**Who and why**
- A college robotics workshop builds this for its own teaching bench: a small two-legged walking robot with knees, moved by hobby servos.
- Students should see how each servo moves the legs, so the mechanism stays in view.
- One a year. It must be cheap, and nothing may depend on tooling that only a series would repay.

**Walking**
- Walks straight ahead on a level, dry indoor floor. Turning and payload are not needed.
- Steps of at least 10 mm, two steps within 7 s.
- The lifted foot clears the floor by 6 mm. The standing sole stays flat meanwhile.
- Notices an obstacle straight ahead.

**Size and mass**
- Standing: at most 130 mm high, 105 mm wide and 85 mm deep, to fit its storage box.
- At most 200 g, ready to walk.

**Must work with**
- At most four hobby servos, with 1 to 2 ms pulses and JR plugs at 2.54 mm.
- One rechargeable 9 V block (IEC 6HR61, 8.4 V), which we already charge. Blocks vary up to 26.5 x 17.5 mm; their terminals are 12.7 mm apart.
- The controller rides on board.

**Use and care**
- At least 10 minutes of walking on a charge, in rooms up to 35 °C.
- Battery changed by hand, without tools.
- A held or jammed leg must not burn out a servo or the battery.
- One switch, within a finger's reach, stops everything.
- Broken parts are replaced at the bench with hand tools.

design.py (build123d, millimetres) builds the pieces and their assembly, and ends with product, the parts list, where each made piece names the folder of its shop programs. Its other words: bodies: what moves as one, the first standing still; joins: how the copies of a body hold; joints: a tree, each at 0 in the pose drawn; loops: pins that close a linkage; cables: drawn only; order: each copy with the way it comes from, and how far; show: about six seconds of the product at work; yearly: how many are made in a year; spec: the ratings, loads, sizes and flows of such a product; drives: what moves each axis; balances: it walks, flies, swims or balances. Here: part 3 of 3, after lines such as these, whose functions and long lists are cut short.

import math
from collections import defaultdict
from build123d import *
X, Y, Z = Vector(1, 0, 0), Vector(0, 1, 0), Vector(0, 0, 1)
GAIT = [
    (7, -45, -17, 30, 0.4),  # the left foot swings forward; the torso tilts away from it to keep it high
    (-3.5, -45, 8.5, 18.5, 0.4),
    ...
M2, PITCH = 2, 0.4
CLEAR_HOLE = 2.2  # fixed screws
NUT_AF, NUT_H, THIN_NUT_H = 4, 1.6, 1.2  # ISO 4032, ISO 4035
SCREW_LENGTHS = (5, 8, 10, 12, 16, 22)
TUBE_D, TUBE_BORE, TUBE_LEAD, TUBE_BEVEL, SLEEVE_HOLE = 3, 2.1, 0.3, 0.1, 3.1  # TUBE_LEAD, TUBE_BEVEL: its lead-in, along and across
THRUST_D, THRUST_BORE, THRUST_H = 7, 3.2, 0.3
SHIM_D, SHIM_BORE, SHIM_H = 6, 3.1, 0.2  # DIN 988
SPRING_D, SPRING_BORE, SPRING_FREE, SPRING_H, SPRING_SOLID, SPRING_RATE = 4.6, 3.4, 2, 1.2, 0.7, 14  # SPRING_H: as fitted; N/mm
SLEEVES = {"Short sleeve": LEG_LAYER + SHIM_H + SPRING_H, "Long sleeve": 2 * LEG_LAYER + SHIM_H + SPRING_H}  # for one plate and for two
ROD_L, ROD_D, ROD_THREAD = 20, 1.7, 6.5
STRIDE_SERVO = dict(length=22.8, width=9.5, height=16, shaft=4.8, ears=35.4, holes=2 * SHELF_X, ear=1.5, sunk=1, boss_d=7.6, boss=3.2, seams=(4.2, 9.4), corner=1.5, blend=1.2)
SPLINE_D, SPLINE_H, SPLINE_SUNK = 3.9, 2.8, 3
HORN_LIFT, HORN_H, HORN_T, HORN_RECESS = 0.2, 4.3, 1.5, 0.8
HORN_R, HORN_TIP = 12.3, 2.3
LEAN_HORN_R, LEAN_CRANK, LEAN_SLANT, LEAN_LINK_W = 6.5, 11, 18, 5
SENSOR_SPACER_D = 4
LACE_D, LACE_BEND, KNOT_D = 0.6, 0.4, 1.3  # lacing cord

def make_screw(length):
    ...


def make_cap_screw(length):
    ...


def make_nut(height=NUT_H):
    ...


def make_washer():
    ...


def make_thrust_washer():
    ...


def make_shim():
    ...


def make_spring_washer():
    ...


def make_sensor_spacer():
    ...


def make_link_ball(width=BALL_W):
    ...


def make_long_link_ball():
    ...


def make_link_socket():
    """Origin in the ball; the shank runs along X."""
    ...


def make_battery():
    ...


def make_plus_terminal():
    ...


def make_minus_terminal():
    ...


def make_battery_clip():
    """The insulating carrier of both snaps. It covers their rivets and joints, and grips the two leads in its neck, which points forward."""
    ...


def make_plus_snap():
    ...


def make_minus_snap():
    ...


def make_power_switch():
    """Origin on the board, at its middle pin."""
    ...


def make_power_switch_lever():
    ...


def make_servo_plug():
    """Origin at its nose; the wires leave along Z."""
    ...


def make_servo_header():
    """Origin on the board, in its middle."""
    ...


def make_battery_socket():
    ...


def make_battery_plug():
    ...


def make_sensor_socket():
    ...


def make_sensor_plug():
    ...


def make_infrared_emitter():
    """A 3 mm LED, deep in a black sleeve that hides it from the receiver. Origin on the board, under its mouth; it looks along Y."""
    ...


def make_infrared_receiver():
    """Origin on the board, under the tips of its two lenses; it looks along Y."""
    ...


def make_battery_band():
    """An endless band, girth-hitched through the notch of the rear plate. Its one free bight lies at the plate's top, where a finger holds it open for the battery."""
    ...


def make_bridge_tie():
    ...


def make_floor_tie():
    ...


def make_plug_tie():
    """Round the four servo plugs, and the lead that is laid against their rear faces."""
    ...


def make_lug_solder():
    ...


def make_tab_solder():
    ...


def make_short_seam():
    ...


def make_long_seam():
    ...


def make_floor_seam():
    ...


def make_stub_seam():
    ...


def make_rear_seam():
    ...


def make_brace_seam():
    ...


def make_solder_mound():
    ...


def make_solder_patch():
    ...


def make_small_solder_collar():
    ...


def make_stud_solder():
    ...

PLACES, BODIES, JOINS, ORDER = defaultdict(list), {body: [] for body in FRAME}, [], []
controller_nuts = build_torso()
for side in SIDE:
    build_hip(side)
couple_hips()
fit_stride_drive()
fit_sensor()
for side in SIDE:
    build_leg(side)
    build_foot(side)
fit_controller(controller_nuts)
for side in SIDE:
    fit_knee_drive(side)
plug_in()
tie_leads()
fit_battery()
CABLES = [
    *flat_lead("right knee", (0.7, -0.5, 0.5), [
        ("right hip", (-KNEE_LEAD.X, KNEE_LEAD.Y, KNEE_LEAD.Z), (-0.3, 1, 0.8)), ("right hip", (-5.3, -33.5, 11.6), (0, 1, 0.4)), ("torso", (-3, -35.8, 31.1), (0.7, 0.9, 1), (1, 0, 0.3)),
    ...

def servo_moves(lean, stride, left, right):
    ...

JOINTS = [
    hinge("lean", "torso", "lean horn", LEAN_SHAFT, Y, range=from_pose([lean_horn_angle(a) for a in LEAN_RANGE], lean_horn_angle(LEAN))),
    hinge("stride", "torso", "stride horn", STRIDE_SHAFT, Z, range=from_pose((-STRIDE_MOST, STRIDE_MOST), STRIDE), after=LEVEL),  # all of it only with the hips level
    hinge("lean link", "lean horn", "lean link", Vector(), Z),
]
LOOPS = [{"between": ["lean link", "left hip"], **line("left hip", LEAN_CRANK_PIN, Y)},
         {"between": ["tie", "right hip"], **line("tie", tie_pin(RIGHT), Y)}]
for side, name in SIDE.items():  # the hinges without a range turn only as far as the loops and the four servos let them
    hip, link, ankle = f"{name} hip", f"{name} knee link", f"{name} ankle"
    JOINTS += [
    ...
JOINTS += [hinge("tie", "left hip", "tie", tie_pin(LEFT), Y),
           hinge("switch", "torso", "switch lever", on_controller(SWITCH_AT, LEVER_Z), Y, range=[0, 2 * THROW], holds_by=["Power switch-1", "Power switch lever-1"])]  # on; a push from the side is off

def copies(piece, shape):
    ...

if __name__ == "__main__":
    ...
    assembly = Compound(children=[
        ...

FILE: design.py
        *copies("Link socket", make_link_socket()),  # Link socket
        *copies("Link ball", make_link_ball()),  # Link ball
        *copies("Long link ball", make_long_link_ball()),  # Long link ball
        *copies("Battery", make_battery()),  # Battery
        *copies("Plus terminal", make_plus_terminal()),  # Plus terminal
        *copies("Minus terminal", make_minus_terminal()),  # Minus terminal
        *copies("Battery clip", make_battery_clip()),  # Battery clip
        *copies("Plus snap", make_plus_snap()),  # Plus snap
        *copies("Minus snap", make_minus_snap()),  # Minus snap
        *copies("Sensor spacer", make_sensor_spacer()),  # Sensor spacer
        *copies("Power switch", make_power_switch()),  # Power switch
        *copies("Power switch lever", make_power_switch_lever()),  # Power switch lever
        *copies("Servo header", make_servo_header()),  # Servo header
        *copies("Sensor socket", make_sensor_socket()),  # Sensor socket
        *copies("Battery socket", make_battery_socket()),  # Battery socket
        *copies("Servo plug", make_servo_plug()),  # Servo plug
        *copies("Sensor plug", make_sensor_plug()),  # Sensor plug
        *copies("Battery plug", make_battery_plug()),  # Battery plug
        *copies("Infrared emitter", make_infrared_emitter()),  # Infrared emitter
        *copies("Infrared receiver", make_infrared_receiver()),  # Infrared receiver
        *copies("Battery band", make_battery_band()),  # Battery band
        *copies("Bridge tie", make_bridge_tie()),  # Bridge tie
        *copies("Floor tie", make_floor_tie()),  # Floor tie
        *copies("Plug tie", make_plug_tie()),  # Plug tie
        *copies("Screw M2x5", make_screw(5)),  # Screw M2x5
        *copies("Screw M2x8", make_screw(8)),  # Screw M2x8
        *copies("Screw M2x10", make_screw(10)),  # Screw M2x10
        *copies("Screw M2x12", make_screw(12)),  # Screw M2x12
        *copies("Screw M2x16", make_screw(16)),  # Screw M2x16
        *copies("Screw M2x22", make_screw(22)),  # Screw M2x22
        *copies("Cap screw M2x5", make_cap_screw(5)),  # Cap screw M2x5
        *copies("Nut", make_nut()),  # Nut
        *copies("Thin nut", make_nut(THIN_NUT_H)),  # Thin nut
        *copies("Washer", make_washer()),  # Washer
        *copies("Thrust washer", make_thrust_washer()),  # Thrust washer
        *copies("Shim", make_shim()),  # Shim
        *copies("Spring washer", make_spring_washer()),  # Spring washer
        *copies("Lug solder", make_lug_solder()),  # Lug solder
        *copies("Tab solder", make_tab_solder()),  # Tab solder
        *copies("Short seam", make_short_seam()),  # Short seam
        *copies("Long seam", make_long_seam()),  # Long seam
        *copies("Floor seam", make_floor_seam()),  # Floor seam
        *copies("Stub seam", make_stub_seam()),  # Stub seam
        *copies("Rear seam", make_rear_seam()),  # Rear seam
        *copies("Brace seam", make_brace_seam()),  # Brace seam
        *copies("Small solder collar", make_small_solder_collar()),  # Small solder collar
        *copies("Stud solder", make_stud_solder()),  # Stud solder
        *copies("Solder patch", make_solder_patch()),  # Solder patch
        *copies("Solder mound", make_solder_mound()),  # Solder mound
    ])

# A plate has a copper face, a bare glass-epoxy face and pale edges, and is lacquered after soldering
COPPER, LAMINATE = "#cf8f5e plastic", "#97912e plastic"
PLATES = {COPPER: ["Torso floor", "Front plate", "Tie strip", "Left foot", "Right foot", "Foot lug", "Ankle tab", "Torso brace"],
          LAMINATE: ["Rear plate", "Servo shelf", "Servo post", "Lead bridge", "Left hip plate", "Right hip plate", "Left front cheek", "Right front cheek", "Left rear cheek",
                     "Right rear cheek", "Lean crank", "Lean link", "Front thigh bar", "Rear thigh bar", "Front shin", "Left rear shin", "Right rear shin", "Knee link", "Ankle plate", "Strut tab"]}


def made(piece, material, finish):
    return {"folder": piece.lower().replace(" ", "_"), "material": material, "finish": finish}


def thread(start, end, male=False, pitch=PITCH):
    return {"male": male, "d": M2, "pitch": pitch, "from": list(start), "to": list(end)}


def servo_pieces(piece, bought, grams):
    return {piece: {"bought": bought, "finish": "black plastic", "material": "ABS", "grams": grams - 0.1},
            f"{piece} output": {"bought": bought, "finish": "white plastic", "material": "acetal (POM)", "grams": 0.1, "threads": [thread(Z * SPLINE_H, Z * (SPLINE_H - 5))]}}


def horn_piece(bought, *studs):
    top = HORN_LIFT + HORN_H
    return {"bought": bought, "finish": "white plastic", "material": "PA6", "threads": [thread((x, 0, top), (x, 0, top - HORN_T)) for x in studs]}


BATTERY = "9 V block battery 6HR61, NiMH 8.4 V 0.16 Ah"
BATTERY_CLIP = "insulated snap-on clip for a 9 V block, T type, with AWG 24 leads"
KNEE_UNIT = "micro hobby servo 22 x 11.2 with potentiometer, 160 deg travel, 5 V, 0.14 N m, 83 rpm"
SWITCH = "subminiature toggle switch SPDT on-on, 3 A 28 V, for boards"
BALL_LINK = "ball link M2, 4.8 mm ball"
TIN_DENSITY = 0.0073  # g/mm3
SOLDER = {"Lug solder": make_lug_solder, "Tab solder": make_tab_solder, "Stub seam": make_stub_seam, "Short seam": make_short_seam, "Long seam": make_long_seam,
          "Floor seam": make_floor_seam, "Rear seam": make_rear_seam, "Brace seam": make_brace_seam,
          "Small solder collar": make_small_solder_collar, "Stud solder": make_stud_solder, "Solder patch": make_solder_patch, "Solder mound": make_solder_mound}

product = {
    "name": "Four-servo biped walking robot",
    "yearly": 1,
    "pieces": {
        **{piece: made(piece, "FR4", finish) for finish, pieces in PLATES.items() for piece in pieces},
        "Controller board": made("Controller board", "FR4", "green plastic"),
        "Sensor board": made("Sensor board", "FR4", "black plastic"),
        **{piece: made(piece, "stainless steel 304", "stainless steel") for piece in ("Left strut", "Right strut")},
        **{piece: made(piece, "brass C360", "brass") for piece in (*SLEEVES, "Spacer")},
        **servo_pieces("Stride servo", "GWS Pico F STD hobby servo with potentiometer, 160 deg travel, 5 V, 0.052 N m, 110 rpm", 5.4),
        **servo_pieces("Knee servo", KNEE_UNIT, 9),
        "Case screw": {"bought": KNEE_UNIT, "finish": "nickel", "material": "cold-heading steel C10C"},
        **servo_pieces("Lean servo", "sub-micro hobby servo 20 x 8.2 with potentiometer, 120 deg travel, 5 V, 0.059 N m, 83 rpm", 4.8),
        "Stride horn": horn_piece("two-armed nylon horn, small hub", HORN_R, -HORN_R),
        "Straight horn": horn_piece("two-armed nylon horn", HORN_R),
        "Cross horn": horn_piece("four-armed nylon horn", HORN_R),
        "Lean horn": horn_piece("one-armed nylon horn", LEAN_HORN_R),
        "Push rod": {"bought": f"push rod {ROD_D} x {ROD_L}, M2 rolled on both ends", "finish": "steel", "material": "steel C45",
                     "threads": [thread(-Z * start, -Z * (start + ROD_THREAD), male=True, pitch=-PITCH) for start in (0, ROD_L - ROD_THREAD)]},  # forms its own, stiff thread in the nylon
        "Link socket": {"bought": BALL_LINK, "finish": "black plastic", "material": "PA6"},
        **{piece: {"bought": BALL_LINK, "finish": "brass", "material": "brass C360"} for piece in ("Link ball", "Long link ball")},
        "Battery": {"bought": BATTERY, "finish": "#1fa5b4 plastic", "grams": 40},
        **{piece: {"bought": BATTERY, "finish": "nickel", "material": "steel DC01"} for piece in ("Plus terminal", "Minus terminal")},
        "Battery clip": {"bought": BATTERY_CLIP, "finish": "black plastic", "material": "PVC"},
        **{piece: {"bought": BATTERY_CLIP, "finish": "nickel", "material": "brass C260"} for piece in ("Plus snap", "Minus snap")},
        "Power switch": {"bought": SWITCH, "finish": "black plastic", "material": "PBT-GF30", "grams": 1.8},
        "Power switch lever": {"bought": SWITCH, "finish": "blackened steel", "material": "brass C360"},
        "Servo header": {"bought": "shrouded header for four JR servo plugs, 2.54 mm, 3 A", "finish": "black plastic", "material": "PBT-GF30"},
        "Servo plug": {"bought": "JR servo plug, 2.54 mm, 3 A", "finish": "black plastic", "material": "PBT-GF30"},
        **{piece: {"bought": f"JST PH {kind}, 2 mm, 2 A", "finish": "black plastic", "material": "PA6"}
           for piece, kind in (("Battery socket", "B2B-PH-K header"), ("Battery plug", "PHR-2 plug"))},
        **{piece: {"bought": f"Molex PicoBlade {kind}, 1.25 mm, 1 A", "finish": "#e6dfc8 plastic", "material": "PA6"}
           for piece, kind in (("Sensor socket", "53047-0410 header"), ("Sensor plug", "51021-0400 plug"))},
        "Infrared emitter": {"bought": "infrared LED 3 mm, 20 deg beam, in a black sleeve", "finish": "black plastic", "material": "PC"},
        "Infrared receiver": {"bought": "infrared presence sensor Vishay TSSP77038, 38 kHz, 5 V", "finish": "black plastic", "material": "PC"},
        "Sensor spacer": {"bought": f"nylon spacer {SENSOR_SPACER_D} x {CLEAR_HOLE} x {STRIDE_SERVO['sunk']}", "finish": "black plastic", "material": "PA6"},
        "Battery band": {"bought": "rubber band 1 mm", "finish": "#d8c830 rubber", "material": "rubber"},
        **{piece: {"bought": f"waxed lacing cord {LACE_D} mm, knotted", "finish": "black plastic", "material": "fabric"} for piece in ("Bridge tie", "Floor tie", "Plug tie")},
        **{f"Screw M2x{length}": {"bought": f"slotted cheese head screw ISO 1207 M2x{length}", "finish": "zinc steel", "material": "cold-heading steel C10C",
                                  "threads": [thread((0, 0, 0), (0, 0, -length), male=True)]} for length in SCREW_LENGTHS},
        "Cap screw M2x5": {"bought": "ISO4762 M2x5"},
        "Nut": {"bought": "ISO4032 M2"},
        "Thin nut": {"bought": "thin hexagon nut ISO 4035 M2", "finish": "zinc steel", "material": "cold-heading steel C10C", "threads": [thread((0, 0, 0), Z * THIN_NUT_H)]},
        "Washer": {"bought": "ISO7089 M2"},
        "Thrust washer": {"bought": f"nylon washer {THRUST_BORE} x {THRUST_D} x {THRUST_H}", "finish": "#d9d6c4 plastic", "material": "PA6"},
        "Shim": {"bought": f"shim ring DIN 988 {TUBE_D} x {SHIM_D} x {SHIM_H}", "finish": "steel", "material": "stainless steel 304"},
        "Spring washer": {"bought": f"crest-to-crest wave spring {SPRING_BORE} x {SPRING_D}, {SPRING_FREE} high when free, {SPRING_SOLID} solid, {SPRING_RATE} N/mm",
                          "finish": "stainless steel", "material": "stainless spring steel 301"},
        **{piece: {"bought": "tin solder wire, melted into the seam", "finish": "tin", "material": "tin", "grams": round(bead().volume * TIN_DENSITY, 2)}
           for piece, bead in SOLDER.items()},
    },
    "bodies": BODIES,
    "joins": JOINS,
    "joints": JOINTS,
    "loops": LOOPS,
    # Walking, with 5.5 N mm of friction in each leg pivot, asks 0.025 N m of the lean servo and of the stride servo, and up to 0.04 of a knee servo.
    "drives": [
        {"joint": "lean", "by": ["Lean servo-1", "Lean servo output-1"], "rated": 0.04, "peak": 0.059, "speed": 500},
        {"joint": "stride", "by": ["Stride servo-1", "Stride servo output-1"], "rated": 0.035, "peak": 0.052, "speed": 660},
        {"joint": "left knee drive", "by": ["Knee servo-1", "Knee servo output-1"], "rated": 0.09, "peak": 0.14, "speed": 500},
        {"joint": "right knee drive", "by": ["Knee servo-2", "Knee servo output-2"], "rated": 0.09, "peak": 0.14, "speed": 500},
    ],
    "balances": True,
    # Rails: 8.4 V from the battery by the insulated clip's red and black leads to J1 (2 A), the resettable fuse F1 (holds 1.1 A, trips at 2.2 A), the switch SW1 (3 A) and Q1 against a reversed battery.
    #        It gives 0.4 to 0.7 A in walking, for about a quarter of an hour. Four stalled servos would draw 1.3 A, and 1.8 A at 6.4 V, where the converter shuts off and spares the cells.
    #        5 V, 3 A, from the step-down converter U1 with 370 uF, for the four servos (0.2 A each at work, 0.5 A stalled). U2 reads their current at a shunt, and shuts U1 off after half a second of stall.
    #        5 V, 0.25 A, from the regulator U3, for the controller U2 and the sensor alone.
    # Each servo holds its own driver and potentiometer, and has one lead of three wires (pulse from U2, 5 V, return) to the header J2 (3 A a pin): right knee, lean, stride, left knee.
    #        The pulses follow each other 5 ms apart, each move is ramped, and at switching on the servos get their first pulses in turn: no two take their starting current together.
    # The infrared sensor has four wires to J3. It looks straight ahead from under the stride servo, 60 mm over the floor, with nothing of the robot in its beam.
    # SW1 is the only stop: it cuts all drives. Its lever stands free over the right hip. No brakes, no fans.
    "cables": CABLES,
    "order": ORDER,
    "show": [{"move": servo_moves(*angles), "seconds": seconds} for *angles, seconds in GAIT],
    "spec": {"grams": 200, "volts": 8.4},
}
